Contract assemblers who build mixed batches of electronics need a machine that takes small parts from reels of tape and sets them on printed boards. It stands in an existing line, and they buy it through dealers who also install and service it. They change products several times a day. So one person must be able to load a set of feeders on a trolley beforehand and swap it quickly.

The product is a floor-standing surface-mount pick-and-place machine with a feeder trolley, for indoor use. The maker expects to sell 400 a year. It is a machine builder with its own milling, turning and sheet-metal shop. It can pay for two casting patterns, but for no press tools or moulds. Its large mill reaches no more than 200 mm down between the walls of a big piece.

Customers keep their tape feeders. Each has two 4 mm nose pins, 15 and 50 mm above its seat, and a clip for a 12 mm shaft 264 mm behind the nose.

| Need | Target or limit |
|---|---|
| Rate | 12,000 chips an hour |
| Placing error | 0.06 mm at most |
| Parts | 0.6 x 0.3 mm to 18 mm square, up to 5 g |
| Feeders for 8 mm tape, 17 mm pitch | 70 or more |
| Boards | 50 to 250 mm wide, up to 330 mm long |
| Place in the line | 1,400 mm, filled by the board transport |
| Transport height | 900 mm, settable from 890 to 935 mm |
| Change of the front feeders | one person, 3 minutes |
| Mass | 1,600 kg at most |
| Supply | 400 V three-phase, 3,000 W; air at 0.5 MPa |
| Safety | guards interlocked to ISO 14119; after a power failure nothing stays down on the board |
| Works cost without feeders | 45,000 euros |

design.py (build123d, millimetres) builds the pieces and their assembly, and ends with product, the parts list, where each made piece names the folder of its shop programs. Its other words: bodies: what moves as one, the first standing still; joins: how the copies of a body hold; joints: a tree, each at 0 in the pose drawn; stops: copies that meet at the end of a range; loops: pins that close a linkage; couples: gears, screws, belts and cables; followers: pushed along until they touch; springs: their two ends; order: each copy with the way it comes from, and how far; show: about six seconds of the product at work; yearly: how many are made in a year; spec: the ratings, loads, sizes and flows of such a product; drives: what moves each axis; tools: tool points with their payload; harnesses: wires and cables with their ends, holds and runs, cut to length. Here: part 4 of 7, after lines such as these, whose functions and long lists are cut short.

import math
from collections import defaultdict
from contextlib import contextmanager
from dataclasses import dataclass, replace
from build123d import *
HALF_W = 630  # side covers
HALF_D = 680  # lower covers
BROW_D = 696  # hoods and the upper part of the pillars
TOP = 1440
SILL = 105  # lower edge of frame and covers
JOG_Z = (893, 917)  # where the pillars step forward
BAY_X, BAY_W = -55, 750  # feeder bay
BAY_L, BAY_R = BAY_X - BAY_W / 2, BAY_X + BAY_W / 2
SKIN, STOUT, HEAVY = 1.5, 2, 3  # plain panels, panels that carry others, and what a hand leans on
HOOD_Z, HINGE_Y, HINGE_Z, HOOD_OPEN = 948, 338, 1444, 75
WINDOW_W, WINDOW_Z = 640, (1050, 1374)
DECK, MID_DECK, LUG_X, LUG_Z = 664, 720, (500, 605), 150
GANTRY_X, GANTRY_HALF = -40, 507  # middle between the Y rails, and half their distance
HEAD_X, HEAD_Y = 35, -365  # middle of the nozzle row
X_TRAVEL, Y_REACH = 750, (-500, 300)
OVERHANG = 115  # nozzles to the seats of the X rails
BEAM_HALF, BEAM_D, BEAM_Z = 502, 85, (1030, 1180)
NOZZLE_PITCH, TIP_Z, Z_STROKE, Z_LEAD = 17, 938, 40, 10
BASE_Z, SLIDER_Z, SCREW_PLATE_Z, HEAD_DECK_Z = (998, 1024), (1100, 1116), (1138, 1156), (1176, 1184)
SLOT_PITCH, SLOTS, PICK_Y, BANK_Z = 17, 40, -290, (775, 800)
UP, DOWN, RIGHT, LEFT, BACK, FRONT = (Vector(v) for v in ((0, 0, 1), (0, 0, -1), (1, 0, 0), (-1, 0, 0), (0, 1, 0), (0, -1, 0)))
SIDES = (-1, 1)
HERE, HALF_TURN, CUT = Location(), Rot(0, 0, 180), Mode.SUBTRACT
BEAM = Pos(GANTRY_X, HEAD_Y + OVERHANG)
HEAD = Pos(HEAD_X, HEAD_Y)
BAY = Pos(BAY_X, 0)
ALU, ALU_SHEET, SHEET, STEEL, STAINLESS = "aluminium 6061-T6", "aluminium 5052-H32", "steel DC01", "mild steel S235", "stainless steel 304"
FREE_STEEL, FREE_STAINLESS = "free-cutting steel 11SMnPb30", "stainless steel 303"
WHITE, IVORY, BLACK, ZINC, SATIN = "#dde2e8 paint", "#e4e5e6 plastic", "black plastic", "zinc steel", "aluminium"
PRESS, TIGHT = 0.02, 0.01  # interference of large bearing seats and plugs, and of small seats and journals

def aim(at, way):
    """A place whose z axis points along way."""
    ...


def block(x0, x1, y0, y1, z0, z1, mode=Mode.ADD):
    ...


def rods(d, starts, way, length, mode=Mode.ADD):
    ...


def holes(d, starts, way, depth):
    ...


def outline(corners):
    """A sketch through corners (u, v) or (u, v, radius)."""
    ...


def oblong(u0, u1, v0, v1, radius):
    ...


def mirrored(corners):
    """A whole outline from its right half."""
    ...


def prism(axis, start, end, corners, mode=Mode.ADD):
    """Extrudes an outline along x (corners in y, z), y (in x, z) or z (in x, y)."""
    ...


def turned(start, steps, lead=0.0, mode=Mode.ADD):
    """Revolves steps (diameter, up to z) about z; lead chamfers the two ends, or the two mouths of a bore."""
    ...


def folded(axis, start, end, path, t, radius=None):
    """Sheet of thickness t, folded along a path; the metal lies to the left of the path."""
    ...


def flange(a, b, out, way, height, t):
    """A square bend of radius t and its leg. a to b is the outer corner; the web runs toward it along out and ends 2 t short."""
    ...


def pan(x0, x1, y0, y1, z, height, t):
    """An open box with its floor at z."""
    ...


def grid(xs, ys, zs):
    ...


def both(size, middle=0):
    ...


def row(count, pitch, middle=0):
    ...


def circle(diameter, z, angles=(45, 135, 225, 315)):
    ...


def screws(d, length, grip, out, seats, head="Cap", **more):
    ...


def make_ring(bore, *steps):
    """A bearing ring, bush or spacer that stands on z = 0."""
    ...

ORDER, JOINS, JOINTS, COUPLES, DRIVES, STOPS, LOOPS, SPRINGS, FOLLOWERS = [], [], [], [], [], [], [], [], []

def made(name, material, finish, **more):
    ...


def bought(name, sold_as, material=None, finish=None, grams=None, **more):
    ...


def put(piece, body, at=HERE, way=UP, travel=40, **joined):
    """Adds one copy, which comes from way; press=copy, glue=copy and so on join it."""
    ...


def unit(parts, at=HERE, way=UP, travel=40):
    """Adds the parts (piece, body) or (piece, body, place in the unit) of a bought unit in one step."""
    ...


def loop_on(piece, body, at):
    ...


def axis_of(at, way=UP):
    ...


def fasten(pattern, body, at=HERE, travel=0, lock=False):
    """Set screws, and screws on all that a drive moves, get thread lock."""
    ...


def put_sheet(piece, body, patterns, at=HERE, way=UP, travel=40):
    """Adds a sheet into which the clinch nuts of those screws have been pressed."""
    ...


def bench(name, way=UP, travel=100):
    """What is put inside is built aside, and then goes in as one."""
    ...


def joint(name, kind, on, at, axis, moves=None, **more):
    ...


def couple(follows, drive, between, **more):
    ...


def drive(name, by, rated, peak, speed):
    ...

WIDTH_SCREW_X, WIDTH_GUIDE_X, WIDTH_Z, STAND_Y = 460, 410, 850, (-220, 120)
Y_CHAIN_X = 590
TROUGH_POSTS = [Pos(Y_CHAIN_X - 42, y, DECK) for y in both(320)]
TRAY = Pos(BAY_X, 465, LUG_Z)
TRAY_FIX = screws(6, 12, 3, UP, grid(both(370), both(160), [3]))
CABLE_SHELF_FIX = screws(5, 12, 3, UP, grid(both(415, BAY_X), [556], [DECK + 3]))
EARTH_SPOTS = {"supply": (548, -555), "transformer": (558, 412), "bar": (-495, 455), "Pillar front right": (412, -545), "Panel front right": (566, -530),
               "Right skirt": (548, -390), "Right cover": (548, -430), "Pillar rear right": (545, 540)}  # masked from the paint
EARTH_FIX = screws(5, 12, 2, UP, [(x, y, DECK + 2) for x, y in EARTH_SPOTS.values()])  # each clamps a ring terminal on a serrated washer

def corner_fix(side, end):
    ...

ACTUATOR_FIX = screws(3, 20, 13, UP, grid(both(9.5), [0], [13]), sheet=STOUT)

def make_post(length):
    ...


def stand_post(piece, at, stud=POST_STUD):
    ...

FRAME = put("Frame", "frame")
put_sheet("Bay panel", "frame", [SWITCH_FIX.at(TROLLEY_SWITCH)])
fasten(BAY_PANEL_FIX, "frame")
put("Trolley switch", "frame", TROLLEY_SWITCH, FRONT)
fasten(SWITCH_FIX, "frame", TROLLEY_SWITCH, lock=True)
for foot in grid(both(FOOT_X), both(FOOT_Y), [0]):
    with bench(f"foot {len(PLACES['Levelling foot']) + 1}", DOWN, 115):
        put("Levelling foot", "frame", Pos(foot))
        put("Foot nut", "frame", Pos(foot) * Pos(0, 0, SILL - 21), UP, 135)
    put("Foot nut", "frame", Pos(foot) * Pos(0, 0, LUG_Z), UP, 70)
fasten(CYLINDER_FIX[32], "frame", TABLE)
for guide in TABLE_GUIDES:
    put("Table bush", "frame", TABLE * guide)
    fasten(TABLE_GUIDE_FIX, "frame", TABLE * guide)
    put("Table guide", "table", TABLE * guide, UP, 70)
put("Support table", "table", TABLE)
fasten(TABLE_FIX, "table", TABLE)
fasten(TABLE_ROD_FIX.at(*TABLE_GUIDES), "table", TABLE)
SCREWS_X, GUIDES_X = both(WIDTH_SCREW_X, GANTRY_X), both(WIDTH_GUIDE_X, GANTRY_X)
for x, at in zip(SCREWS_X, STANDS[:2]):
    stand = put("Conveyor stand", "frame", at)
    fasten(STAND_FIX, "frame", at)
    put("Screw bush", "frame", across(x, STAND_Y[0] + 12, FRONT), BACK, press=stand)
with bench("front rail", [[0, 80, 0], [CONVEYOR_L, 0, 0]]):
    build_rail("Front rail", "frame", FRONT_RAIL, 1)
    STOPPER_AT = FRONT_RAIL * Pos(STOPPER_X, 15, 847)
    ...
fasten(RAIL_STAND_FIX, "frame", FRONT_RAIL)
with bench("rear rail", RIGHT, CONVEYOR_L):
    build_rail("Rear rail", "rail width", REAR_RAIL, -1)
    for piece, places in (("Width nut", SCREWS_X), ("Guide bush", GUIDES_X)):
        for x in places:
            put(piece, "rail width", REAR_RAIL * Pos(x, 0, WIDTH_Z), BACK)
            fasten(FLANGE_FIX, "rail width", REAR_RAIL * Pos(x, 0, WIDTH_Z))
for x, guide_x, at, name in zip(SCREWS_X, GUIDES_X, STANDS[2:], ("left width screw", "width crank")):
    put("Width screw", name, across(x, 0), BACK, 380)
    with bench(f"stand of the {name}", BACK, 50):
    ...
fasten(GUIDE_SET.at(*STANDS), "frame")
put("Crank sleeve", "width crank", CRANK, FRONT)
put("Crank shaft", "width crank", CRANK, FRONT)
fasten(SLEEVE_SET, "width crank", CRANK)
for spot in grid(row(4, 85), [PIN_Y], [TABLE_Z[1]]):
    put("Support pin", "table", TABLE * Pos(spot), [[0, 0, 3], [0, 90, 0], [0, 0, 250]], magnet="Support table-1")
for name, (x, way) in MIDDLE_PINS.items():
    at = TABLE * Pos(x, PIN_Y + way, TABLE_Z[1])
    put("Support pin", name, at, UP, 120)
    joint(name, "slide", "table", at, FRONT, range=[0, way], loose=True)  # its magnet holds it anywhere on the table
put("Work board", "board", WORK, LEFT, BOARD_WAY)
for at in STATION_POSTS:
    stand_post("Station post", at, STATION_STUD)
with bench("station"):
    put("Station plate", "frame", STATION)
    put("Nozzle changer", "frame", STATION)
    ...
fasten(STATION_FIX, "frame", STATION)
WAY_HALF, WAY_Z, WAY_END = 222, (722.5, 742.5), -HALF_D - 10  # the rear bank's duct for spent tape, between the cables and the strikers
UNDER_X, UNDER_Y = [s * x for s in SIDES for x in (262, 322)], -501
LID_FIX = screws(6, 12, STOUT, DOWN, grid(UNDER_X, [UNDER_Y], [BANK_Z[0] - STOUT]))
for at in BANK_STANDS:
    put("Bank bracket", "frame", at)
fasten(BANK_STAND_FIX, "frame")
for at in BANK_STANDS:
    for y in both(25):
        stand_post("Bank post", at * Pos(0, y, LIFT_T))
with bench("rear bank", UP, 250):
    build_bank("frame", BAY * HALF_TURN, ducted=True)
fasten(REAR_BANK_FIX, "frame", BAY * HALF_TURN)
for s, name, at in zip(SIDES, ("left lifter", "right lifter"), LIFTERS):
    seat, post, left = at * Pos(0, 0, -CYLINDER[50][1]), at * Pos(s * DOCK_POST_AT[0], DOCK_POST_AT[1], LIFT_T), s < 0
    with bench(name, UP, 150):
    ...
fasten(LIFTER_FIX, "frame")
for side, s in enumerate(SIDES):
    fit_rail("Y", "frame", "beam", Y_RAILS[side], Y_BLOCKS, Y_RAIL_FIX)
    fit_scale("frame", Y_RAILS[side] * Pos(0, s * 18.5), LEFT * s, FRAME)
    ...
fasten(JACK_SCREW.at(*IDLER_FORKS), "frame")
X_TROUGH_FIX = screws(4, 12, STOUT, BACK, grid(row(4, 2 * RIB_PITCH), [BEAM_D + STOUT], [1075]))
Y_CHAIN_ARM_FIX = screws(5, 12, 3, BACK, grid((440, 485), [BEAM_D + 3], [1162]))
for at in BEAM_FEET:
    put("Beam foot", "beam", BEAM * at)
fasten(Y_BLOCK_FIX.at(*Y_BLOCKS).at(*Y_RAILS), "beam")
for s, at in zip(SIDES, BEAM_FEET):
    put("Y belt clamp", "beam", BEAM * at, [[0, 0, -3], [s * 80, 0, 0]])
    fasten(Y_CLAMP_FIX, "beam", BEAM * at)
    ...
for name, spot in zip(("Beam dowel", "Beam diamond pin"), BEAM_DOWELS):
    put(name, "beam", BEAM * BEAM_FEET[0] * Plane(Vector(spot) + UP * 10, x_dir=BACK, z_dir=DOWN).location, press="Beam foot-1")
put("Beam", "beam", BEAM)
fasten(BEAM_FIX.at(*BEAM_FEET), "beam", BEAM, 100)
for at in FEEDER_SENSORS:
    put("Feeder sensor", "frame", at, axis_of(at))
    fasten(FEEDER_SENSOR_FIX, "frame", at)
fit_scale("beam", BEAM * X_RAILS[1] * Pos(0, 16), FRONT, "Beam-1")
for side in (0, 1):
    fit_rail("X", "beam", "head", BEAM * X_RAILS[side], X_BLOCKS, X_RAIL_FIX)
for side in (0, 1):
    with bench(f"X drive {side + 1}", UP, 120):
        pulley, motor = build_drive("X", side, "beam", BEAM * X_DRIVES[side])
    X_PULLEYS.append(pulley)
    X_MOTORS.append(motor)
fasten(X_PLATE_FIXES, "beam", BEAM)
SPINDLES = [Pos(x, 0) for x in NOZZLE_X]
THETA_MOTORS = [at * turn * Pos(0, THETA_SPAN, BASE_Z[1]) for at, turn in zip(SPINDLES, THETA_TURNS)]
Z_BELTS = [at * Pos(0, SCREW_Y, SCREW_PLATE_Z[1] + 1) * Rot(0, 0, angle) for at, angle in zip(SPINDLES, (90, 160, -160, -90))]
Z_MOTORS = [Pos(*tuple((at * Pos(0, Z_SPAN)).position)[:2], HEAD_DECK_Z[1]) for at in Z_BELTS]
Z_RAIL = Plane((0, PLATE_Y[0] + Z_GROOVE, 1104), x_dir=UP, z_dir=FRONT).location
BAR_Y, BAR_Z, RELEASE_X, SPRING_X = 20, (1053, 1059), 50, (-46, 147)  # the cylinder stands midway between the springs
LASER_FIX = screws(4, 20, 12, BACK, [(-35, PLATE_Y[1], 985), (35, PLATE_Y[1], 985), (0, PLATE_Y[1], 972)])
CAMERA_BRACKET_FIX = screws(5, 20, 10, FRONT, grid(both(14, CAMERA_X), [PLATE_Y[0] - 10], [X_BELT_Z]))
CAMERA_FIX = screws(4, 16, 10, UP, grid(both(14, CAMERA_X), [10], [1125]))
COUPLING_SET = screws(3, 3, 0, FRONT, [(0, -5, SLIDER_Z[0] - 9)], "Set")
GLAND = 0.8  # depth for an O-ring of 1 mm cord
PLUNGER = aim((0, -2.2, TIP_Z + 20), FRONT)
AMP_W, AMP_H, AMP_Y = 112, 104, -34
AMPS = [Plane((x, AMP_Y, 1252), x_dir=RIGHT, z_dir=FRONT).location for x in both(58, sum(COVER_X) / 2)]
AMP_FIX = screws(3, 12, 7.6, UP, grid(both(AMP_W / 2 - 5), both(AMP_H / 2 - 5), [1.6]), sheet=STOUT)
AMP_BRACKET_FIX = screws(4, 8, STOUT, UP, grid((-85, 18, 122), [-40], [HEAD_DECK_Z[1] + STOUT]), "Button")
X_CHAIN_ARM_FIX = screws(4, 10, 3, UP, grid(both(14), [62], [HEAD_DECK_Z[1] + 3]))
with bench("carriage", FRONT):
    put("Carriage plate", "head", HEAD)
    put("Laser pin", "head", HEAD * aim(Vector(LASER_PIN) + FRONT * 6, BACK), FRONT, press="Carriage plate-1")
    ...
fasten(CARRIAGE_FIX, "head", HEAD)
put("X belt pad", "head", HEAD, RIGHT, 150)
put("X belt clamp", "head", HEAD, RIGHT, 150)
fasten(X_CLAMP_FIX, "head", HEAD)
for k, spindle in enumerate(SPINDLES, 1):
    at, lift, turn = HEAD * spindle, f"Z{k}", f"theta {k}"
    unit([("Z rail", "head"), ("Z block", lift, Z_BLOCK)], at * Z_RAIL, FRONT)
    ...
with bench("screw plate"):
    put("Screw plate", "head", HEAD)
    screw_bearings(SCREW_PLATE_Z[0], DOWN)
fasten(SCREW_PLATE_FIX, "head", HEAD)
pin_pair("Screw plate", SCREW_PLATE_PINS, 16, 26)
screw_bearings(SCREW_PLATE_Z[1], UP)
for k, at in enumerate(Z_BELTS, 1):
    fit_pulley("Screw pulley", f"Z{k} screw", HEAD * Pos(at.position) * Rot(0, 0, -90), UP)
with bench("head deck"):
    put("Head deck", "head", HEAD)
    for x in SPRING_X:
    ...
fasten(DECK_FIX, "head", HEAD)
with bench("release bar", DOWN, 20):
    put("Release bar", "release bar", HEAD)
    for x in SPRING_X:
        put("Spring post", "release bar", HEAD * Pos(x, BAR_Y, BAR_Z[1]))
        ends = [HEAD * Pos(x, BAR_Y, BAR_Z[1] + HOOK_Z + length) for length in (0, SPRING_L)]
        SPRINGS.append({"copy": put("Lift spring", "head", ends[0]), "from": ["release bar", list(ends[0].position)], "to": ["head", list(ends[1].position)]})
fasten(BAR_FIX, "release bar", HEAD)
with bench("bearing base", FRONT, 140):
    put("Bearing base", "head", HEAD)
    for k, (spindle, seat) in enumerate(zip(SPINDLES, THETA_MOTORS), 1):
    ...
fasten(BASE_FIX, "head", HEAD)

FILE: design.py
for k, spindle in enumerate(SPINDLES, 1):
    at, lift, turn = HEAD * spindle, f"Z{k}", f"theta {k}"
    put("O-ring", turn, at * Pos(0, 0, SLIDER_Z[0] - 5 + GLAND / 2), DOWN, 12)
    shaft, nut = unit([("Spline shaft", turn, Pos(0, 0, TIP_Z + 32)), ("Spline nut", f"{turn} housing", Pos(0, 0, BASE_Z[0] - 4))], at, DOWN, 105)
    JOINS.append([nut, f"Spline housing-{k}", "glue"])
    fasten(COUPLING_SET, turn, at)
    put("Nozzle shaft", turn, at, DOWN, 15, glue=shaft)
    with bench(f"nozzle {k}", DOWN, 15):
        put("Nozzle", turn, at * Pos(0, 0, TIP_Z))
        put("O-ring", turn, at * Pos(0, 0, TIP_Z + 25.5), UP, 5)
    put("Ball plunger", turn, at * PLUNGER, FRONT, 6)
    joint(lift, "slide", "head", at * Z_RAIL, UP, range=[-Z_STROKE, 0])  # the controller uses the end of it only over a pick window
    joint(f"{lift} screw", "hinge", "head", HEAD * Z_BELTS[k - 1], UP)
    joint(f"{lift} motor", "hinge", "head", HEAD * Z_MOTORS[k - 1], UP)
    couple(f"{lift} screw", lift, [f"Ball screw-{k}", f"Ball nut-{k}"], ratio=-360 / Z_LEAD, unit=True)
    couple(f"{lift} motor", f"{lift} screw", [f"Z motor pulley-{k}", f"Screw pulley-{k}"], belt=loop_on("Z belt", "head", HEAD * Z_BELTS[k - 1]))
    joint(turn, "hinge", lift, at * Pos(0, 0, SLIDER_Z[0]), UP)
    joint(f"{turn} housing", "hinge", "head", at * Pos(0, 0, BASE_Z[1]), UP)
    joint(f"{turn} motor", "hinge", "head", HEAD * THETA_MOTORS[k - 1], UP)
    couple(f"{turn} housing", turn, [nut, shaft], ratio=1)
    couple(f"{turn} motor", f"{turn} housing", [f"Theta motor pulley-{k}", f"Spindle pulley-{k}"], belt=f"Theta belt-{k}")
joint("release bar", "slide", "head", HEAD * Pos(RELEASE_X, BAR_Y, BAR_Z[1]), UP, range=[0, Z_STROKE])
drive("release bar", RELEASE, 85, 98, 290)
put("Laser unit", "head", HEAD, [[0, -8, 0], [0, 0, -45]])
fasten(LASER_FIX, "head", HEAD)
put("Camera bracket", "head", HEAD, FRONT)
fasten(CAMERA_BRACKET_FIX, "head", HEAD)
put("Mark camera", "head", HEAD, FRONT)
fasten(CAMERA_FIX, "head", HEAD)
put_sheet("Amplifier bracket", "head", [AMP_FIX.at(*AMPS)], HEAD)
fasten(AMP_BRACKET_FIX, "head", HEAD)


def fit_board(piece, body, at, pattern):
    for seat in pattern.at(at).seats:
        put("Board spacer", body, seat * Pos(0, 0, -pattern.grip), axis_of(at), 10)
    put(piece, body, at, axis_of(at), 30)
    fasten(pattern, body, at)


for at in AMPS:
    fit_board("Amplifier board", "head", HEAD * at, AMP_FIX)


def make_spline_shaft():
    length = SLIDER_Z[0] - 5 - TIP_Z - 32
    with BuildPart() as shaft:
        add(make_ring(1.5, (3.99, length)))
        for x in both(2):
            block(x - 0.6, x + 0.6, -0.5, 0.5, 12, length - 10, CUT)  # ball tracks
    return shaft.part


def make_spline_nut():
    with BuildPart() as nut:
        add(make_ring(4.05, (7.96, 16)))
        for x in both(2):
            block(x - 0.55, x + 0.55, -0.49, 0.49, 0, 16)  # rows of balls
    return nut.part


# ---------------------------------------------------------------- Energy chains

CHAIN_W, CHAIN_H, CHAIN_R, CHAIN_LINK = 50, 30, 70, 30
X_CHAIN_Y, X_CHAIN_Z, Y_CHAIN_Z, Y_CHAIN_END = 116, 1110, 950, 40
# A chain's origin is the middle of its fixed end, and +x leads to its bend
X_CHAIN = Pos(0, X_CHAIN_Y, X_CHAIN_Z) * HALF_TURN
Y_CHAIN = Pos(Y_CHAIN_X, sum(Y_REACH) / 2 + OVERHANG + Y_CHAIN_END, Y_CHAIN_Z) * Rot(0, 0, -90)
X_CHAIN_RUNS = both((HEAD_X - GANTRY_X) / 2, X_TRAVEL / 4 + 10)  # lower and upper run
Y_CHAIN_RUNS = both((HEAD_Y - sum(Y_REACH) / 2) / 2, (Y_REACH[1] - Y_REACH[0]) / 4 + 10)
X_CHAIN_FIX, Y_CHAIN_FIX = (screws(4, 8, 3, UP, grid([8], both(15), [3 - CHAIN_H / 2]), "Button", sheet=t) for t in (STOUT, 3))
# The moving ends, on the head and on the beam
X_CHAIN_TIP = Pos(0, OVERHANG + X_CHAIN_Y, X_CHAIN_Z + 2 * CHAIN_R) * HALF_TURN
Y_CHAIN_TIP = Pos(Y_CHAIN_X - GANTRY_X, Y_CHAIN_END, Y_CHAIN_Z + 2 * CHAIN_R) * Rot(0, 0, -90)
CHAIN_LUGS = [Pos(11, y) for y in both(CHAIN_W / 2 + 4)]
LUG_FIX = screws(4, 10, 3, UP, grid(both(5.5), [0], [CHAIN_H / 2 + 3]), "Button")
Y_TROUGH_Z = Y_CHAIN_Z - CHAIN_H / 2 - 3
Y_TROUGH_FIX = screws(8, 16, 3, UP, [(at.position.X, at.position.Y, Y_TROUGH_Z + 3) for at in TROUGH_POSTS])


def make_energy_chain(lower, upper):
    def band(half, width, mode):
        path = [(0, -half), (lower + CHAIN_R + half, -half), (lower + CHAIN_R + half, 2 * CHAIN_R + half), (lower - upper, 2 * CHAIN_R + half)]
        inner = [(lower - upper, 2 * CHAIN_R - half), (lower + CHAIN_R - half, 2 * CHAIN_R - half), (lower + CHAIN_R - half, half), (0, half)]
        for side, radius in ((path, CHAIN_R + half - 0.5), (inner, CHAIN_R - half - 0.5)):
            side[1:3] = [(*corner, radius) for corner in side[1:3]]
        prism("y", *both(width / 2), path + inner, mode)

    links = [Pos(x, 0) for x in range(CHAIN_LINK, int(lower), CHAIN_LINK)] + [Pos(lower - x, 0, 2 * CHAIN_R) for x in range(15, int(upper) - 10, CHAIN_LINK)]
    links += [Pos(lower, 0, CHAIN_R) * Rot(0, -angle, 0) * Pos(0, 0, -CHAIN_R) for angle in row(6, 26, 90)]
    with BuildPart() as chain:
        band(CHAIN_H / 2, CHAIN_W, Mode.ADD)
        band(CHAIN_H / 2 - 3, CHAIN_W - 8, CUT)
        with Locations(*links):
            Box(CHAIN_LINK / 2, CHAIN_W - 8, CHAIN_H + 4, mode=CUT)
            Cylinder(4, CHAIN_W, rotation=(90, 0, 0), mode=CUT)
        X_CHAIN_FIX.clear(CHAIN_H)
    return chain.part


def make_chain_lug():
    """Two of them hold the chain's last link; their pivot pins are left off"""
    with BuildPart() as lug:
        prism("y", -4, 4, mirrored([(11, -10, 9), (11, CHAIN_H / 2)]))
        LUG_FIX.tap(9)
    return lug.part


def make_x_trough():
    floor = X_CHAIN_Z - CHAIN_H / 2
    with BuildPart() as trough:
        folded("x", -440, 440, [(X_CHAIN_Y + 30, floor + 22), (X_CHAIN_Y + 30, floor), (BEAM_D, floor), (BEAM_D, 1065)], STOUT)
        X_TROUGH_FIX.clear()
        X_CHAIN_FIX.at(X_CHAIN).clinch()
    return trough.part


def make_y_trough():
    with BuildPart() as trough:
        folded("y", -370, 400, [(Y_CHAIN_X - 56, Y_TROUGH_Z), (Y_CHAIN_X + 33, Y_TROUGH_Z), (Y_CHAIN_X + 33, Y_TROUGH_Z + 30)], 3)
        Y_TROUGH_FIX.clear()
        Y_CHAIN_FIX.at(Y_CHAIN).clinch()
    return trough.part


def make_trough_post():
    return make_post(Y_TROUGH_Z - DECK)


X_ARM_Z, Y_ARM_Z = (z + 2 * CHAIN_R + CHAIN_H / 2 for z in (X_CHAIN_Z, Y_CHAIN_Z))
ARM_HALF = CHAIN_W / 2 + 9.5


def make_x_chain_arm():
    deck, (y0, y1) = HEAD_DECK_Z[1], both(ARM_HALF, X_CHAIN_TIP.position.Y)
    with BuildPart() as arm:
        folded("x", -24, 24, [(52, deck), (84, deck), (84, X_ARM_Z), (y0, X_ARM_Z)], 3)
        prism("z", X_ARM_Z, X_ARM_Z + 3, [(-24, y0), (50, y0, 4), (50, y1, 4), (-24, y1, 4)])
        prism("z", X_ARM_Z, X_ARM_Z + 3, [(24, 108), (102, 108, 4), (102, 140, 4), (24, 140)])
        X_CHAIN_ARM_FIX.clear()
        LUG_FIX.at(*CHAIN_LUGS).at(X_CHAIN_TIP).clear()
    return arm.part


def make_y_chain_arm():
    x0, x1 = both(ARM_HALF, Y_CHAIN_TIP.position.X)
    with BuildPart() as arm:
        prism("y", BEAM_D, BEAM_D + 3, [(428, 1150, 4), (560, 1150, 10), (x0, Y_ARM_Z + 25), (x0, Y_ARM_Z + 6), (x1, Y_ARM_Z + 6), (x1, 1175, 4), (428, 1175, 4)])
        flange((x0, BEAM_D + 3, Y_ARM_Z), (x1, BEAM_D + 3, Y_ARM_Z), DOWN, FRONT, 70, 3)
        Y_CHAIN_ARM_FIX.clear()
        LUG_FIX.at(*CHAIN_LUGS).at(Y_CHAIN_TIP).clear()
    return arm.part


for name in ("X trough", "X chain arm"):
    made(name, ALU_SHEET, SATIN)
for name in ("Y trough", "Y chain arm", "Electrics tray", "Cable shelf"):
    made(name, "galvanised steel DX51D", ZINC)
made("Trough post", FREE_STEEL, ZINC)
bought("Chain lug", "end lug for energy chain 50 x 30, tapped M4", "aluminium", SATIN, threads=LUG_FIX.threads(9))
for at in TROUGH_POSTS:
    stand_post("Trough post", at)


def fit_chain(axis, fixed, moving, way):
    """fixed: body, datum, the trough's screws, the chain's place and screws; moving: body, datum, the arm's screws, the end's place."""
    bought(f"{axis} energy chain", f"energy chain 50 x 30, R70, for the {axis} axis", "TPU", "#a9a4b0 plastic", flexible=True)
    body, at, trough_fix, chain, chain_fix = fixed
    put_sheet(f"{axis} trough", body, [chain_fix.at(chain)], at, way)
    fasten(trough_fix, body, at)
    put(f"{axis} energy chain", body, at * chain)
    fasten(chain_fix, body, at * chain)
    body, at, arm_fix, tip = moving
    put(f"{axis} chain arm", body, at, BACK if axis == "Y" else UP)
    fasten(arm_fix, body, at)
    for lug in CHAIN_LUGS:
        put("Chain lug", body, at * tip * lug, DOWN, 32)
        fasten(LUG_FIX, body, at * tip * lug)


fit_chain("Y", ("frame", HERE, Y_TROUGH_FIX, Y_CHAIN, Y_CHAIN_FIX), ("beam", BEAM, Y_CHAIN_ARM_FIX, Y_CHAIN_TIP), RIGHT)
fit_chain("X", ("beam", BEAM, X_TROUGH_FIX, X_CHAIN, X_CHAIN_FIX), ("head", HEAD, X_CHAIN_ARM_FIX, X_CHAIN_TIP), BACK)


def make_bare_board(width, height, pattern, peg=None):
    with BuildPart() as board:
        prism("z", 0, 1.6, oblong(*both(width / 2), *both(height / 2), 2))
        pattern.cut(3.2, 0, -1.6)
        if peg:
            holes(3, [peg], UP, 1.6)  # Micro-Fit header
    return board.part


def make_amplifier_board():
    return make_bare_board(AMP_W, AMP_H, AMP_FIX, (0, 46.2, 0))


# ---------------------------------------------------------------- Electrics in the rear bay

# Units on the tray: what they are sold as, width, depth, height, grams, finish, places
UNITS = {
    "Transformer": ("three-phase transformer 3 kVA, taps 200 to 415 V, 200 V out, with mains filter, fuses of 10 and 4 A and finger-safe terminals", 220, 130, 200, 32000, "#5c6166 paint", [(-240, -100)]),
    "Control rack": ("control rack with computer, motion, image, laser and stepper cards, backup supply, and a fuse of 4 A or less at each outlet", 280, 140, 260, 11000, "#b8bcc0 paint", [(40, -100)]),
    "Power supply": ("enclosed power supply 200 V to 24 V, 600 W, outlets fused at 20 and 2 A", 60, 140, 125, 1600, SATIN, [(230, -100), (325, 70)]),
    "Valve block": ("valve manifold, eight solenoid valves 24 V, with a dump valve and two pilot check valves", 60, 120, 60, 700, "#c9ccd0 paint", [(310, -100)]),
    "Contactor": ("contactor 3 poles, 18 A, coil 24 V, with mirror contact and finger-safe terminals", 45, 75, 85, 380, "#34383c plastic", [(-320, 90), (-260, 90)]),
    "Servo drive": ("AC servo drive 750 W, 200 V, with scale and limit inputs and dynamic brake", 55, 140, 170, 1400, "#2a2d31 plastic", [(x, 90) for x in row(4, 75, -60)]),
}
# Their sockets: plug, and place on the top
POWER_PLUG, PORT_H = "pluggable 5.08 4", 4
AIR_PORTS = ("supply", "table_up", "table_down", "stopper", "shutter", "left_lifter", "right_lifter", "trolley", "rear_bank", "head_air")
PORTS = {
    "Transformer": {"primary": ("screw", 0, 45), "drives": (POWER_PLUG, -80, 45), "supply": (POWER_PLUG, 60, -45)},
    "Control rack": {"conveyor": ("D-sub 37", -20, -45), "supply": ("Mega-Fit 2", 75, -45), "valves": ("M12 12", 115, -45), "panel": ("D-sub 25", -95, 0), "bus": ("RJ45", -120, 45),
                     "motors": ("Mega-Fit 2", 42, -45), "switches": ("D-sub 25", -95, -45), "pressure": ("M12 4", -90, 45),
                     **{name: ("M12 8", x, 0) for name, x in zip(("lcd", "crt", "keyboard", "tower", "front_bank", "rear_bank", "safety"), row(7, 27, 35))},
                     **{name: ("M12 4" if "amp" in name else "M12 8", x, 45) for name, x in zip(("amp1", "amp2", "laser", "camera"), row(4, 30, -15))}},
    "Power supply": {"line": (POWER_PLUG, 0, -55), "rack": ("Mega-Fit 2", 0, -15), "safety": ("pluggable 5.08 2", 0, 45)},
    "Valve block": {"coils": ("M12 12", 0, -46), **{name: ("fitting", x, y) for name, (y, x, _) in zip(AIR_PORTS, grid(row(5, 18, 12), both(14), [0]))}},
    "Contactor": {"line": ("screw", 0, -27), "coil": ("screw", 0, 0), "load": ("screw", 0, 27)},
    "Servo drive": {"power_in": (POWER_PLUG, 13, -57), "power_out": (POWER_PLUG, -13, -36), "bus_in": ("RJ45", 13, -12), "bus_out": ("RJ45", -13, 6), "scale": ("M12 8", 14, 28), "motor": ("M17", -10, 52),
                    "earth": ("screw", -14, -60)},
}
SOCKET_W = {"D-sub 37": 70, "D-sub 25": 54, "RJ45": 16, "M17": 19, "M12": 12, "fit": 11}
SAFETY_W, SAFETY_H = 130, 90
SAFETY = Pos(220, 90, 9)
SAFETY_FIX = screws(3, 12, 7.6, UP, grid(both(SAFETY_W / 2 - 5), both(SAFETY_H / 2 - 5), [1.6]))
EARTH_BAR = Pos(-280, 12, 3)
EARTH_WAYS = dict(zip(("frame", "Cable shelf", "Rear panel", "Rear guard", "drive1", "drive2", "drive3", "drive4"), row(8, 14)))
EARTH_BAR_FIX = screws(5, 20, 14, UP, grid(both(66), [0], [14]), sheet=3)  # they bond the galvanised tray


def unit_fix(name):
    _, width, depth = UNITS[name][:3]
    return screws(5, 8, 2, UP, [(s * (width / 2 - 12), s * (depth / 2 + 8), 2) for s in SIDES], sheet=3)


TRAY_NUTS = [EARTH_BAR_FIX.at(EARTH_BAR), *[unit_fix(name).at(*[Pos(x, y, 3) for x, y in places]) for name, (*_, places) in UNITS.items()]]
# Every sheet that a mains wire passes or faces has a stud, masked from the paint: its place, and the sheet's thickness
EARTH_STUDS = {
    "Cable shelf": (aim((-410, 600, DECK), UP), 3),
    "Panel front right": (aim((560, -HALF_D, 492), BACK), STOUT),
    "Pillar front right": (aim((440, -655, DECK + STOUT), UP), STOUT),
    "Pillar rear right": (aim((500, HALF_D, 780), FRONT), STOUT),
    "Right skirt": (aim((HALF_W, -390, 570), LEFT), SKIN),
    "Right cover": (aim((HALF_W, -430, 750), LEFT), SKIN),
    "Rear panel": (aim((-380, HALF_D + SKIN, 420), FRONT), SKIN),
    "Rear guard": (aim((-360, HALF_D + SKIN, 725), FRONT), SKIN),
}
STUD_OF = {}


def earth_hole(piece):
    at, wall = EARTH_STUDS[piece]
    holes(5, [at.position], axis_of(at), wall)


def fit_earth_stud(piece, sheet):
    at, wall = EARTH_STUDS[piece]
    STUD_OF[piece] = put("Earth stud", "frame", at, -axis_of(at), 12, press=sheet)
    put("Earth washer", "frame", at * Pos(0, 0, wall), axis_of(at), 12)
    put("Earth nut", "frame", at * Pos(0, 0, wall + 2), axis_of(at), 12)


def make_tray_unit(name):
    _, width, depth, height = UNITS[name][:4]
    with BuildPart() as case:
        block(*both(width / 2), *both(depth / 2 + 15), 0, 2)
        prism("z", 2, height, oblong(*both(width / 2), *both(depth / 2), 3))
        with Locations(*grid(row(width // 22, 20), [depth / 2], [height / 2])):  # card fronts, fins or vents
            Box(3, 4, 0.75 * height, mode=CUT)
        for by, x, y in PORTS[name].values():
            if by[:3] in SOCKET_W:
                rods(SOCKET_W[by[:3]], [(x, y, height)], UP, PORT_H)
            else:
                block(*both(SOCKET_W.get(by, 24) / 2, x), *both(7, y), height, height + PORT_H)
        unit_fix(name).clear()
    return case.part


def make_earth_bar():
    with BuildPart() as bar:
        block(-74, 74, -6, 6, 0, EARTH_BAR_FIX.grip)
        rods(7, grid(EARTH_WAYS.values(), [6], [8]), BACK, 3)  # clamping screws
        EARTH_BAR_FIX.clear()
    return bar.part


def make_electrics_lid():
    """With the rear bank it roofs the electrics, under the feeders' tails."""
    half, top = BAY_W / 2 - 4, BANK_Z[0]
    with BuildPart() as lid:
        folded("y", 1 - HALF_D, UNDER_Y + 12, [(half, top - 45), (half, top), (-half, top), (-half, top - 45)], STOUT)
        LID_FIX.clear()
    return lid.part


def make_safety_board():
    return make_bare_board(SAFETY_W, SAFETY_H, SAFETY_FIX)


def make_electrics_tray():
    with BuildPart() as tray:
        folded("x", -382, 382, [(-198, 25), (-198, 0), (192, 0), (192, 25)], 3)
        TRAY_FIX.clear()
        SAFETY_FIX.at(SAFETY).tap(3)
        for pattern in TRAY_NUTS:
            pattern.clinch()
    return tray.part


def make_cable_shelf():
    with BuildPart() as shelf:
        prism("z", DECK, DECK + 3, [(x, y, 4) for x, y in ((372, 540), (372, 574), (318, 574), (318, 654), (-424, 654), (-424, 574), (-482, 574), (-482, 540), (-396, 540),
                                                           (-396, 630), (20, 630), (20, 603), (230, 603), (230, 540))])
        CABLE_SHELF_FIX.clear()
        earth_hole("Cable shelf")
    return shelf.part


made("Safety board", "FR4", "green")
made("Electrics lid", "galvanised steel DX51D", ZINC)
bought("Earth bar", "earth bar with eight screw terminals", "brass", "brass")
bought("Earth stud", "STUD M5x12")
bought("Earth washer", "serrated lock washer M5, DIN 6798 A", "spring steel", ZINC)
bought("Earth nut", "ISO4032 M5")
with bench("electrics", BACK, 420):
    put_sheet("Electrics tray", "frame", TRAY_NUTS, TRAY)
    put("Earth bar", "frame", TRAY * EARTH_BAR)
    fasten(EARTH_BAR_FIX, "frame", TRAY * EARTH_BAR, lock=True)
    for name, (sold_as, _, _, _, grams, finish, places) in UNITS.items():
        bought(name, sold_as, "steel" if grams > 5000 else "aluminium", finish, grams)
        for x, y in places:
            put(name, "frame", TRAY * Pos(x, y, 3))
            fasten(unit_fix(name), "frame", TRAY * Pos(x, y, 3))
    fit_board("Safety board", "frame", TRAY * SAFETY, SAFETY_FIX)
fasten(TRAY_FIX, "frame", TRAY, 300)
with bench("cable shelf", BACK, 160):
    fit_earth_stud("Cable shelf", put("Cable shelf", "frame"))
fasten(CABLE_SHELF_FIX, "frame")
for x, y in EARTH_SPOTS.values():
    put("Earth washer", "frame", Pos(x, y, DECK))
EARTH_SCREWS = dict(zip(EARTH_SPOTS, fasten(EARTH_FIX, "frame", lock=True)))


# ---------------------------------------------------------------- Covers

CORNERS = {"front left": (-1, -1), "front right": (1, -1), "rear left": (-1, 1), "rear right": (1, 1)}
BAY_EDGE = {-1: BAY_L, 1: BAY_R}
SEAM, STRIP_TOP = DECK + STOUT, TOP - STOUT
NOTCH_X, NOTCH_Y, NOTCH_Z = 505, 600, (248, 285)  # openings at the feet
JAMB_Y, JAMB_Z = 678, 936
GUARD_W, GUARD_D, GUARD_TOP = 45, 130, 1038
GAUGE, AIR_VALVE = (560, -HALF_D, 431), (-HALF_W, -470, 262)
BUTTONS = {"Green button": [(450, 1162), (484, 1162), (518, 1112)], "Amber button": [(518, 1162), (450, 1112)], "Red button": [(484, 1112)], "Black button": [(382, 1162), (416, 1162)]}
E_STOPS = [aim((578, -BROW_D, 1150), FRONT), aim((578, BROW_D, 1150), BACK)]
ISOLATOR, BANK_SELECTOR = (464, -HALF_D, 770), (373, -HALF_D, 872)
SOCKETS = [(396, -HALF_D, z) for z in (778, 733)]
LCD = Plane((478, -BROW_D, 1345), x_dir=RIGHT, z_dir=FRONT).location
LCD_FIX = screws(4, 8, STOUT, DOWN, grid(both(37.5), both(37.5), [-STOUT]), "Button")  # VESA 75
SHELF_X, SHELF_D, SHELF_Z, SHELF_TILT = (338, 682), 190, 1056, 7
SHELF = Pos(sum(SHELF_X) / 2, -BROW_D, SHELF_Z) * Rot(SHELF_TILT, 0, 0)
SHELF_FIX = screws(4, 8, HEAVY, FRONT, grid((360, 480, 600), [-BROW_D - HEAVY], [SHELF_Z - 30]), "Button", sheet=STOUT)
KEYBOARD_FIX = screws(4, 10, HEAVY, DOWN, grid(both(120), [-100], [-HEAVY]), "Button")
PENDANT = Pos(-456, -HALF_D, 762)
PENDANT_FIX = screws(4, 8, STOUT, BACK, grid([0], [STOUT], both(35)), "Button")
CRT, TOWER, CAP = Pos(442, -530, STRIP_TOP), Pos(469, 300, STRIP_TOP), Pos(-575, -630, STRIP_TOP)
CRT_FIX = screws(4, 8, SKIN, DOWN, grid(both(50), [0], [-SKIN]), "Button")
TOWER_FIX = screws(4, 8, SKIN, DOWN, circle(36, -SKIN, (30, 150, 270)), "Button")
# Pairs of fixing points for the line's accessories on the left cover and skirt, shut by their screws
COVER_POINTS, SKIRT_POINTS = (screws(4, 8, 0, LEFT, grid([-HALF_W], [-470], both(14, z)), "Button", sheet=SKIN) for z in (1293, 566))
CAP_FIX = screws(4, 16, 9.5, UP, [(0, -42, 8)], sheet=STOUT)
REAR_PANEL_Z, REAR_GUARD_Z = (200, 620), (700, 860)  # heights of their screws
FANS = [aim((x, HALF_D, 540), FRONT) for x in both(200, BAY_X)]
FAN_FIX = screws(4, 8, SKIN, DOWN, [(s * 52.5, s * 52.5, -SKIN) for s in SIDES], "Button")
INLETS = [aim((HALF_W, -625, z), RIGHT) for z in (625, 330)]  # mains, air
MAINS_WAY, KEYBOARD_WAY, CRT_PLUG = Vector(575, -630, SEAM), Vector(590, -BROW_D, 985), CRT.position + (65, 30, 0)


def side_fix(side, end, heights):
    return screws(4, 8, SKIN, RIGHT * side, [(side * HALF_W, end * (658 if z < JOG_Z[0] else 674), z) for z in heights], "Button", sheet=STOUT)


def skirt_fix(side, end):
    return side_fix(side, end, (330, 620))


def flank_fix(side, end):
    return side_fix(side, end, (1090, 1390) if end < 0 else (720, 1090, 1390))


def top_fix(side, end):
    return screws(4, 8, SKIN, UP, [(BAY_EDGE[side] + side * 30, end * 672, STRIP_TOP)], "Button", sheet=STOUT)


def roof_fix(side):
    return screws(4, 8, STOUT, UP, grid([BAY_EDGE[side] + side * 16], row(3, 290), [TOP]), "Button", sheet=SKIN)


def rear_fix(side, heights):
    return screws(4, 8, SKIN, BACK, grid([BAY_EDGE[side] + side * 18], [HALF_D + SKIN], heights), "Button", sheet=STOUT)


def jamb_fix(side, end):
    """For a hood's stop on the left, and its switch on the right."""
    return screws(3, 20, 16, LEFT * side, grid([BAY_EDGE[side] - side * 16], [end * JAMB_Y], both(6, JAMB_Z)), sheet=STOUT)


def panel_nuts(side, end):
    return [skirt_fix(side, end)] + [rear_fix(side, REAR_PANEL_Z)] * (end > 0)

def pillar_nuts(side, end):
    return [flank_fix(side, end), top_fix(side, end), jamb_fix(side, end), rear_fix(side, REAR_GUARD_Z) if end > 0 else SHELF_FIX if side > 0 else CAP_FIX.at(CAP)]


def corner_edges(side, wider=0):
    """x of a corner's outer and inner flange, and of its web's two edges."""
    outer, inner = side * (HALF_W - SKIN), BAY_EDGE[side] - side * wider
    return outer, inner, outer - side * 2 * STOUT, inner + side * 2 * STOUT


def at_end(end, path):
    """A path in y, z of the front, for either end of the machine."""
    return path if end < 0 else [(-y, z) for y, z in reversed(path)]


def make_corner_panel(side, end):
    outer, inner, *web = corner_edges(side, 52 * (end < 0))
    y = end * HALF_D
    with BuildPart() as panel:
        folded("x", *web, at_end(end, [(-578, SEAM), (-HALF_D, SEAM), (-HALF_D, SILL)]), STOUT)
        prism("y", *both(3, y), [(side * 640, SILL), (side * NOTCH_X, SILL), (side * NOTCH_X, NOTCH_Z[0], 4), (side * 640, NOTCH_Z[1])], CUT)
        flange((outer, y, NOTCH_Z[1] + 5), (outer, y, SEAM - 8), RIGHT * side, FRONT * end, 34, STOUT)
        flange((inner, y, LUG_Z + 10), (inner, y, SEAM - 8), LEFT * side, FRONT * end, 90 if end < 0 else 20, STOUT)
        for pattern in panel_nuts(side, end):
            pattern.clinch()
        corner_fix(side, end).clear()
        if (side, end) == (1, -1):
            holes(40.5, [GAUGE], BACK, STOUT)
            holes(34, [MAINS_WAY], DOWN, STOUT)
            earth_hole("Panel front right")
    return panel.part


def make_pillar(side, end):
    outer, inner, *web = corner_edges(side)
    top = STRIP_TOP - SKIN
    with BuildPart() as pillar:
        folded("x", *web, at_end(end, [(-660, top), (-BROW_D, top), (-BROW_D, JOG_Z[1]), (-HALF_D, JOG_Z[0]), (-HALF_D, SEAM), (-578, SEAM)]), STOUT)
        for y, z0, z1 in ((end * HALF_D, SEAM + 8, JOG_Z[0] - 5), (end * BROW_D, JOG_Z[1] + 5, top - 8)):
            flange((outer, y, z0), (outer, y, z1), RIGHT * side, FRONT * end, 32, STOUT)
            flange((inner, y, z0), (inner, y, z1), LEFT * side, FRONT * end, 30, STOUT)
        for pattern in pillar_nuts(side, end):
            pattern.clinch()
        corner_fix(side, end).clear()
        if side > 0:
            holes(22.3, [E_STOPS[end > 0].position], FRONT * end, STOUT)  # IEC 60947-5-1
        if (side, end) == (1, -1):
            holes(16.2, [(x, -BROW_D, z) for spots in BUTTONS.values() for x, z in spots] + SOCKETS + [BANK_SELECTOR], BACK, STOUT)
            holes(22.3, [ISOLATOR], BACK, STOUT)
            holes(16, [(SCREWS_X[1], -HALF_D, WIDTH_Z), KEYBOARD_WAY], BACK, STOUT)
            holes(25, [MAINS_WAY], UP, STOUT)
            holes(44, [(LCD * Pos(0, -80)).position], BACK, STOUT)
            LCD_FIX.at(LCD).clear()
            earth_hole("Pillar front right")
        if (side, end) == (1, 1):
            earth_hole("Pillar rear right")
        if (side, end) == (-1, -1):
            PENDANT_FIX.at(PENDANT).clear()
            holes(16, [PENDANT.position], BACK, STOUT)
    return pillar.part


def make_skirt(side):
    x, long = side * HALF_W, HALF_D - 4
    with BuildPart() as skirt:
        prism("x", x, x - side * SKIN, mirrored([(NOTCH_Y, SILL + 2 * SKIN), (NOTCH_Y, NOTCH_Z[1], 4), (long, NOTCH_Z[1]), (long, SEAM - 2 * SKIN)]))
        flange((x, -570, SEAM), (x, 570, SEAM), UP, LEFT * side, 20, SKIN)
        flange((x, -NOTCH_Y, SILL), (x, NOTCH_Y, SILL), DOWN, LEFT * side, 18, SKIN)
        for end in SIDES:
            skirt_fix(side, end).clear()
        holes(22.3, [AIR_VALVE] if side < 0 else [at.position for at in INLETS], LEFT * side, SKIN)
        if side > 0:
            earth_hole("Right skirt")
        else:
            SKIRT_POINTS.clinch()
    return skirt.part


def make_side_cover(side):
    x, edge, low, high = side * HALF_W, BAY_EDGE[side], HALF_D - 4, BROW_D - 4
    with BuildPart() as cover:
        prism("x", x, x - side * SKIN, mirrored([(low, SEAM + 1 + 2 * SKIN), (low, JOG_Z[0]), (high, JOG_Z[1]), (high, STRIP_TOP - 2 * SKIN)]))
        flange((x, -high, STRIP_TOP), (x, high, STRIP_TOP), UP, LEFT * side, abs(x - edge) - 2 * SKIN, SKIN)
        flange((edge, -650, STRIP_TOP), (edge, 650, STRIP_TOP), LEFT * side, DOWN, 20, SKIN)
        flange((x, -570, SEAM + 1), (x, 570, SEAM + 1), DOWN, LEFT * side, 20, SKIN)
        prism("x", *both(3, x), [(-290, 775, 5), (-225, 775, 5), (-225, 822, 5), (85, 822, 5), (85, 922, 5), (-225, 922, 5), (-225, 950, 5), (-290, 950, 5)], CUT)
        for end in SIDES:
            flank_fix(side, end).clear()
            top_fix(side, end).clear()
        roof_fix(side).clinch()
        if side > 0:
            earth_hole("Right cover")
            CRT_FIX.at(CRT).clear()
            TOWER_FIX.at(TOWER).clear()
            holes(20, [TOWER.position, CRT_PLUG], DOWN, SKIN)
        else:
            CAP_FIX.at(CAP).clear()
            COVER_POINTS.clinch()
    return cover.part


def make_panel_front_left():
    return make_corner_panel(-1, -1)


def make_pillar_front_left():
    return make_pillar(-1, -1)


def make_panel_front_right():
    return make_corner_panel(1, -1)


def make_pillar_front_right():
    return make_pillar(1, -1)


def make_panel_rear_left():
    return make_corner_panel(-1, 1)


def make_pillar_rear_left():
    return make_pillar(-1, 1)


def make_panel_rear_right():
    return make_corner_panel(1, 1)


def make_pillar_rear_right():
    return make_pillar(1, 1)


def make_left_skirt():
    return make_skirt(-1)


def make_left_cover():
    return make_side_cover(-1)


def make_right_skirt():
    return make_skirt(1)


def make_right_cover():
    return make_side_cover(1)


def make_side_guard():
    with BuildPart() as guard:
        pan(*both(GUARD_D / 2), *both((GUARD_TOP - SEAM - 4) / 2), 0, GUARD_W, SKIN)
    return guard.part


def make_belt_guard():
    """Roofs the conveyor's opening on the left, where the Y belt runs close above it"""
    x = SKIN - HALF_W
    with BuildPart() as guard:
        folded("y", -420, 220, [(x, 970), (x, 952), (x + 52, 952)], SKIN)
    return guard.part


def make_roof_cap():
    with BuildPart() as cap:
        prism("z", 0, 8, oblong(-52, 52, -60, 60, 5))
        CAP_FIX.clear()
    return cap.part


def make_rear_panel():
    with BuildPart() as panel:
        prism("y", HALF_D, HALF_D + SKIN, oblong(*both(BAY_W / 2 + 30, BAY_X), SILL, SEAM - 6, 4))
        for side in SIDES:
            rear_fix(side, REAR_PANEL_Z).clear()
        FAN_FIX.at(*FANS).clear()
        earth_hole("Rear panel")
        with BuildSketch(Plane.XZ.offset(-HALF_D)):
            with Locations(*[(at.position.X, z) for at in FANS for middle in (at.position.Z, 230) for z in row(8, 12, middle)]):
                SlotOverall(90, 6)
        extrude(amount=-SKIN, mode=CUT)
    return panel.part


BLANK_W, FEEDER_WAY_Z = 10 * SLOT_PITCH, (775, 915)
BLANKS = [Pos(x, HALF_D + SKIN) for x in row(4, BLANK_W, BAY_X)]
BLANK_FIX = screws(4, 8, SKIN, BACK, grid([0], [SKIN], (FEEDER_WAY_Z[0] - 14, FEEDER_WAY_Z[1] + 14)), "Button", sheet=SKIN)


def make_rear_guard():
    """It stays on; the rear feeders go in through its window"""
    edge, waist = BAY_W / 2, JOG_Z[0] - 8
    half = [(edge + 30, SEAM - 3), (edge + 30, waist), (edge - 20, waist), (edge - 20, HOOD_Z - 19), (edge - 58, HOOD_Z - 19), (edge - 58, HOOD_Z - 5)]
    with BuildPart() as guard:
        prism("y", HALF_D, HALF_D + SKIN, [(x + BAY_X, z, 4) for x, z in mirrored(half)])
        prism("y", HALF_D, HALF_D + SKIN, oblong(*both(2 * BLANK_W + 1, BAY_X), *FEEDER_WAY_Z, 2), CUT)
        prism("y", HALF_D, HALF_D + SKIN, oblong(*both(WAY_HALF + 3, BAY_X), WAY_Z[0] - SKIN, WAY_Z[1] + 3, 2), CUT)  # the tape duct's end lies in it
        for side in SIDES:
            rear_fix(side, REAR_GUARD_Z).clear()
        BLANK_FIX.at(*BLANKS).clinch()
        earth_hole("Rear guard")
    return guard.part


def make_slot_blank():
    """Shuts that window over ten slots that have no feeders"""
    with BuildPart() as blank:
        prism("y", 0, SKIN, oblong(*both(BLANK_W / 2 - 0.5), FEEDER_WAY_Z[0] - 24, FEEDER_WAY_Z[1] + 12, 4))
        prism("y", 0, SKIN, oblong(-20, 20, FEEDER_WAY_Z[1], FEEDER_WAY_Z[1] + 24, 4))
        BLANK_FIX.clear()
    return blank.part


# ---------------------------------------------------------------- Roof and hoods

HOOD_HALF, HOOD_R = BAY_W / 2 - 3, 12
HOODS = {"front hood": BAY, "rear hood": BAY * HALF_TURN}
HINGES = [Pos(x, -HINGE_Y, HINGE_Z) for x in both(260)]
LEAF_FIX = {s: screws(4, 8, 2, UP, grid(both(18), [s * 18], [TOP + 2 - HINGE_Z]), "Button", sheet=STOUT) for s in SIDES}
ARM_X, ARM_T = HOOD_HALF - STOUT, 6
STRUT_HOOD, STRUT_ROOF = (70 - HINGE_Y, HINGE_Z - 40), (-30, HINGE_Z - 60)
STRUT_L = math.dist(STRUT_HOOD, STRUT_ROOF)
STRUT_BRACKET_FIX = screws(4, 8, STOUT, UP, grid([ARM_X - 22], both(35), [TOP]), "Button")
HOOD_MAGNETS = [Pos(x, 15 - BROW_D, HOOD_Z) * Rot(180, 0, 0) for x in (339, -339)]  # for the front and for the rear hood
HANDLE_Z, PANE_Y = 1028, STOUT + 1 - BROW_D
HANDLE_FIX = screws(4, 8, STOUT, BACK, grid(both(75), [STOUT - BROW_D], [HANDLE_Z]), "Button")


def make_roof():
    long = HINGE_Y - 2
    with BuildPart() as roof:
        block(*both(BAY_W / 2 + 28, BAY_X), *both(long - 2 * STOUT), STRIP_TOP, TOP)
        for end in SIDES:
            flange((BAY_X - 340, end * long, TOP), (BAY_X + 340, end * long, TOP), BACK * end, DOWN, 30, STOUT)
        for side in SIDES:
            roof_fix(side).clear()
        STRUT_BRACKET_FIX.at(*HOODS.values()).clear()
        LEAF_FIX[1].at(*HINGES).at(*HOODS.values()).clinch()
    return roof.part


def make_hood():
    web, rear = HOOD_HALF - 2 * STOUT, -HINGE_Y - 2
    with BuildPart() as hood:
        folded("x", -web, web, [(rear, TOP), (-BROW_D, TOP), (-BROW_D, HOOD_Z + 2 * STOUT)], STOUT, HOOD_R)
        flange((-web, -BROW_D, HOOD_Z), (web, -BROW_D, HOOD_Z), DOWN, BACK, 22, STOUT)
        for s in SIDES:
            flange((s * HOOD_HALF, -BROW_D, HOOD_Z + 8), (s * HOOD_HALF, -BROW_D, TOP - 34), RIGHT * s, BACK, 20, STOUT)
            flange((s * HOOD_HALF, 24 - BROW_D, TOP), (s * HOOD_HALF, rear, TOP), RIGHT * s, DOWN, 28, STOUT)
        prism("y", *both(3, -BROW_D), oblong(*both(WINDOW_W / 2), *WINDOW_Z, 6), CUT)
        LEAF_FIX[-1].at(*HINGES).clinch()
        HANDLE_FIX.clear()
        ACTUATOR_FIX.at(*HOOD_MAGNETS).clinch()
    return hood.part


def window_edge(lap):
    return oblong(*both(WINDOW_W / 2 + lap), WINDOW_Z[0] - lap, WINDOW_Z[1] + lap, 8)


def make_window_tape():
    with BuildPart() as tape:
        for lap, mode in ((14, Mode.ADD), (1, CUT)):
            prism("y", STOUT - BROW_D, PANE_Y, window_edge(lap), mode)
    return tape.part


def make_window():
    with BuildPart() as window:
        prism("y", PANE_Y, PANE_Y + 4, window_edge(14))
    return window.part


def make_hood_handle():
    y, z = -BROW_D, HANDLE_Z
    with BuildPart() as handle:
        prism("x", -93, 93, [(y, z - 6), (y, z + 7), (y - 20, z + 7, 3), (y - 20, z - 4, 1), (y - 17, z - 4, 1), (y - 17, z + 3.5, 1), (y - 8, z + 3.5, 1), (y - 8, z - 6, 1)])
        HANDLE_FIX.tap(8)
    return handle.part


def make_hinge_leaf(side):
    with BuildPart() as leaf:
        block(-30, 30, side * 4.5, side * 26, -4, -2)
        for x0, x1 in ((-30, -10.1), (10.1, 30)) if side > 0 else ((-10, 10),):
            rods(7.9, [(x0, 0, 0)], RIGHT, x1 - x0)
            block(x0, x1, side * 2, side * 5, -4, -2)
        rods(4 if side > 0 else 4.1, [(-30, 0, 0)], RIGHT, 60, Mode.ADD if side > 0 else CUT)
        LEAF_FIX[side].clear()
    return leaf.part


def make_hood_arm():
    y, z = STRUT_HOOD
    with BuildPart() as arm:
        prism("x", *both(ARM_T / 2), [(-HINGE_Y - 97, TOP - 8, 4), (-HINGE_Y - 97, TOP - 32, 4), (y + 10, z - 14, 8), (y + 10, z + 10, 8), (-HINGE_Y - 10, TOP - 8, 10)])
        holes(6, [(-ARM_T / 2, y, z)], RIGHT, ARM_T)
    return arm.part


def make_strut_bracket():
    with BuildPart() as bracket:
        folded("y", -50, 50, [(ARM_X, STRUT_ROOF[1] - 12), (ARM_X, STRIP_TOP), (ARM_X - 34, STRIP_TOP)], ARM_T)
        holes(6, grid([ARM_X], both(STRUT_ROOF[0]), [STRUT_ROOF[1]]), LEFT, ARM_T)
        STRUT_BRACKET_FIX.tap(ARM_T)
    return bracket.part


def make_strut_stud():
    with BuildPart() as stud:
        turned(-ARM_T, [(6, 0), (11, 4.9), (6, 15.1), (11, 17)])
    return stud.part


def make_strut_part(d, length, bore):
    """Tube or rod of a gas spring, from its eye along +x."""
    with BuildPart() as part:
        turned(-5, [(14, 5)])
        rods(6, [(5, 0, 0)], RIGHT, 10)
        rods(d, [(15, 0, 0)], RIGHT, length - 15)
        holes(6.1, [(0, 0, -5)], UP, 10)
        if bore:
            holes(bore, [(length, 0, 0)], LEFT, length - 25)
    return part.part


# ---------------------------------------------------------------- Console and fittings

def make_lcd_housing():
    with BuildPart() as lcd:
        prism("z", 0, 42, oblong(-152, 152, -121, 121, 7))
        fillet(lcd.edges().group_by(Axis.Z)[-1], 4)
        block(-117, 117, -88, 88, 36, 42, CUT)
        LCD_FIX.tap(8)
    return lcd.part


def make_lcd_screen():
    with BuildPart() as screen:
        block(-115.5, 115.5, -86.5, 86.5, 36, 38)
    return screen.part


CRT_FACE, CRT_Z = -130, (48, 263)


def make_crt_housing():
    with BuildPart() as crt:
        prism("y", CRT_FACE, 70, oblong(-118, 118, *CRT_Z, 14))
        fillet(crt.edges().group_by(Axis.Y)[0], 5)
        extrude(crt.faces().sort_by(Axis.Y)[-1], amount=60, taper=10)
        prism("y", CRT_FACE, CRT_FACE + 14, oblong(-101, 101, 92, 246, 10), CUT)
        turned(0, [(170, 12), (110, 30), (140, CRT_Z[0])])  # swivel stand
        rods(12, grid((-75, -50, 80), [CRT_FACE], [68]), FRONT, 6)
        CRT_FIX.tap(8)
    return crt.part


def make_crt_screen():
    with BuildPart() as screen:
        prism("y", CRT_FACE + 4, CRT_FACE + 14, oblong(-99.5, 99.5, 93.5, 244.5, 9))
        chamfer(screen.edges().group_by(Axis.Y)[0], 8)
    return screen.part


TOWER_D, LENS_Z, LENS_H = 54, 386, 34


def make_tower_pole():
    with BuildPart() as pole:
        revolve(Plane.XZ * outline([(0, 0), (25, 0), (25, 10), (13, 16), (13, 40), (9, 40), (9, 280), (TOWER_D / 2, 290), (TOWER_D / 2, LENS_Z), (0, LENS_Z)]), Axis.Z)
        turned(LENS_Z, [(12, LENS_Z + 3 * LENS_H), (TOWER_D, LENS_Z + 3 * LENS_H + 7)])
        TOWER_FIX.tap(8)
    return pole.part


def make_keyboard_shelf():
    tip = (SHELF * Pos(0, -SHELF_D)).position
    lip = (SHELF * Pos(0, -SHELF_D, 12)).position
    with BuildPart() as shelf:
        folded("x", *SHELF_X, [(-BROW_D, SHELF_Z - 58), (-BROW_D, SHELF_Z), (tip.Y, tip.Z), (lip.Y, lip.Z)], HEAVY)
        SHELF_FIX.clear()
        KEYBOARD_FIX.at(SHELF).clear()
    return shelf.part


def make_keyboard():
    with BuildPart() as keyboard:
        prism("z", 0, 14, oblong(-165, 165, -180, -35, 6))
        with Locations(*grid(row(14, 18, -30), row(5, 19, -100), [16])):
            Box(15, 16, 5)
        block(-90, 30, -168, -152, 14, 18.5)
        with Locations((130, -95, 16)):
            Sphere(15, arc_size1=-10)  # trackball
        KEYBOARD_FIX.tap(8)
    return keyboard.part


def panel_body(hole, depth):
    """The threaded barrel and contact block of a panel unit, behind the panel's face at z = 0."""
    turned(-depth, [(hole - 2, -12), (hole, 0)])


def make_square_button():
    with BuildPart() as button:
        panel_body(16, 32)
        prism("z", 0, 5, oblong(-11, 11, -11, 11, 2))
        prism("z", 5, 9, oblong(-9, 9, -9, 9, 2))
    return button.part


def make_round_unit(hole, depth, *steps, grip=0):
    """A round button, gland or socket; with grip, a turning knob."""
    with BuildPart() as part:
        panel_body(hole, depth)
        turned(0, steps)
        fillet(part.edges().group_by(Axis.Z)[-1], min(steps[-1][0] / 8, steps[-1][1] / 3))
        if grip:
            d, top = steps[-1]
            prism("z", top, top + grip, oblong(*both(0.36 * d), *both(0.11 * d), 0.05 * d))
    return part.part


def make_gauge():
    with BuildPart() as gauge:
        panel_body(40, 28)
        turned(0, [(50, 8)])
        turned(4, [(36, 6), (34.5, 8)], mode=CUT)
    return gauge.part


def make_gauge_dial():
    with BuildPart() as dial:
        turned(4, [(36, 6)])
        with PolarLocations(15, 11, -45, 297):
            with Locations((0, 0, 6)):
                Box(4, 0.8, 0.6, mode=CUT)
        block(-3, 12, -0.7, 0.7, 6, 6.6)
    return dial.part


def make_pendant():
    with BuildPart() as pendant:
        prism("y", -24, 0, oblong(-16, 16, -52, 52, 4))
        rods(14, [(0, -24, 36)], FRONT, 8)
        PENDANT_FIX.tap(8)
    return pendant.part


ISOLATOR_GLANDS = [Vector(42, 55, z) for z in (15, -15)]  # line and load


def make_isolator_box():
    """Encloses the main switch's terminals behind the pillar"""
    with BuildPart() as box:
        prism("y", 14, 76, oblong(-30, 30, -35, 35, 5))
        rods(18, ISOLATOR_GLANDS, LEFT, 12)
        holes(20 - PRESS, [(0, 14, 0)], BACK, 36)
    return box.part


def make_hood_stop():
    with BuildPart() as stop:
        prism("x", BAY_L, BAY_L + 16, oblong(-12, 12, 923, HOOD_Z, 2))
        jamb_fix(-1, 0).clear()
    return stop.part


def make_fan():
    with BuildPart() as fan:
        prism("z", 0, 25, oblong(-60, 60, -60, 60, 6))
        holes(114, [(0, 0, 0)], UP, 25)
        turned(2, [(44, 25)])
        with PolarLocations(39, 7):
            with Locations(Pos(0, 0, 13) * Rot(40, 0, 0)):
                Box(39, 26, 1.5)
        FAN_FIX.tap(8)
    return fan.part


def make_earth_stud():
    with BuildPart() as stud:
        turned(0, [(5, 12)])
        chamfer(stud.edges().group_by(Axis.Z)[-1], 0.6)
    return stud.part
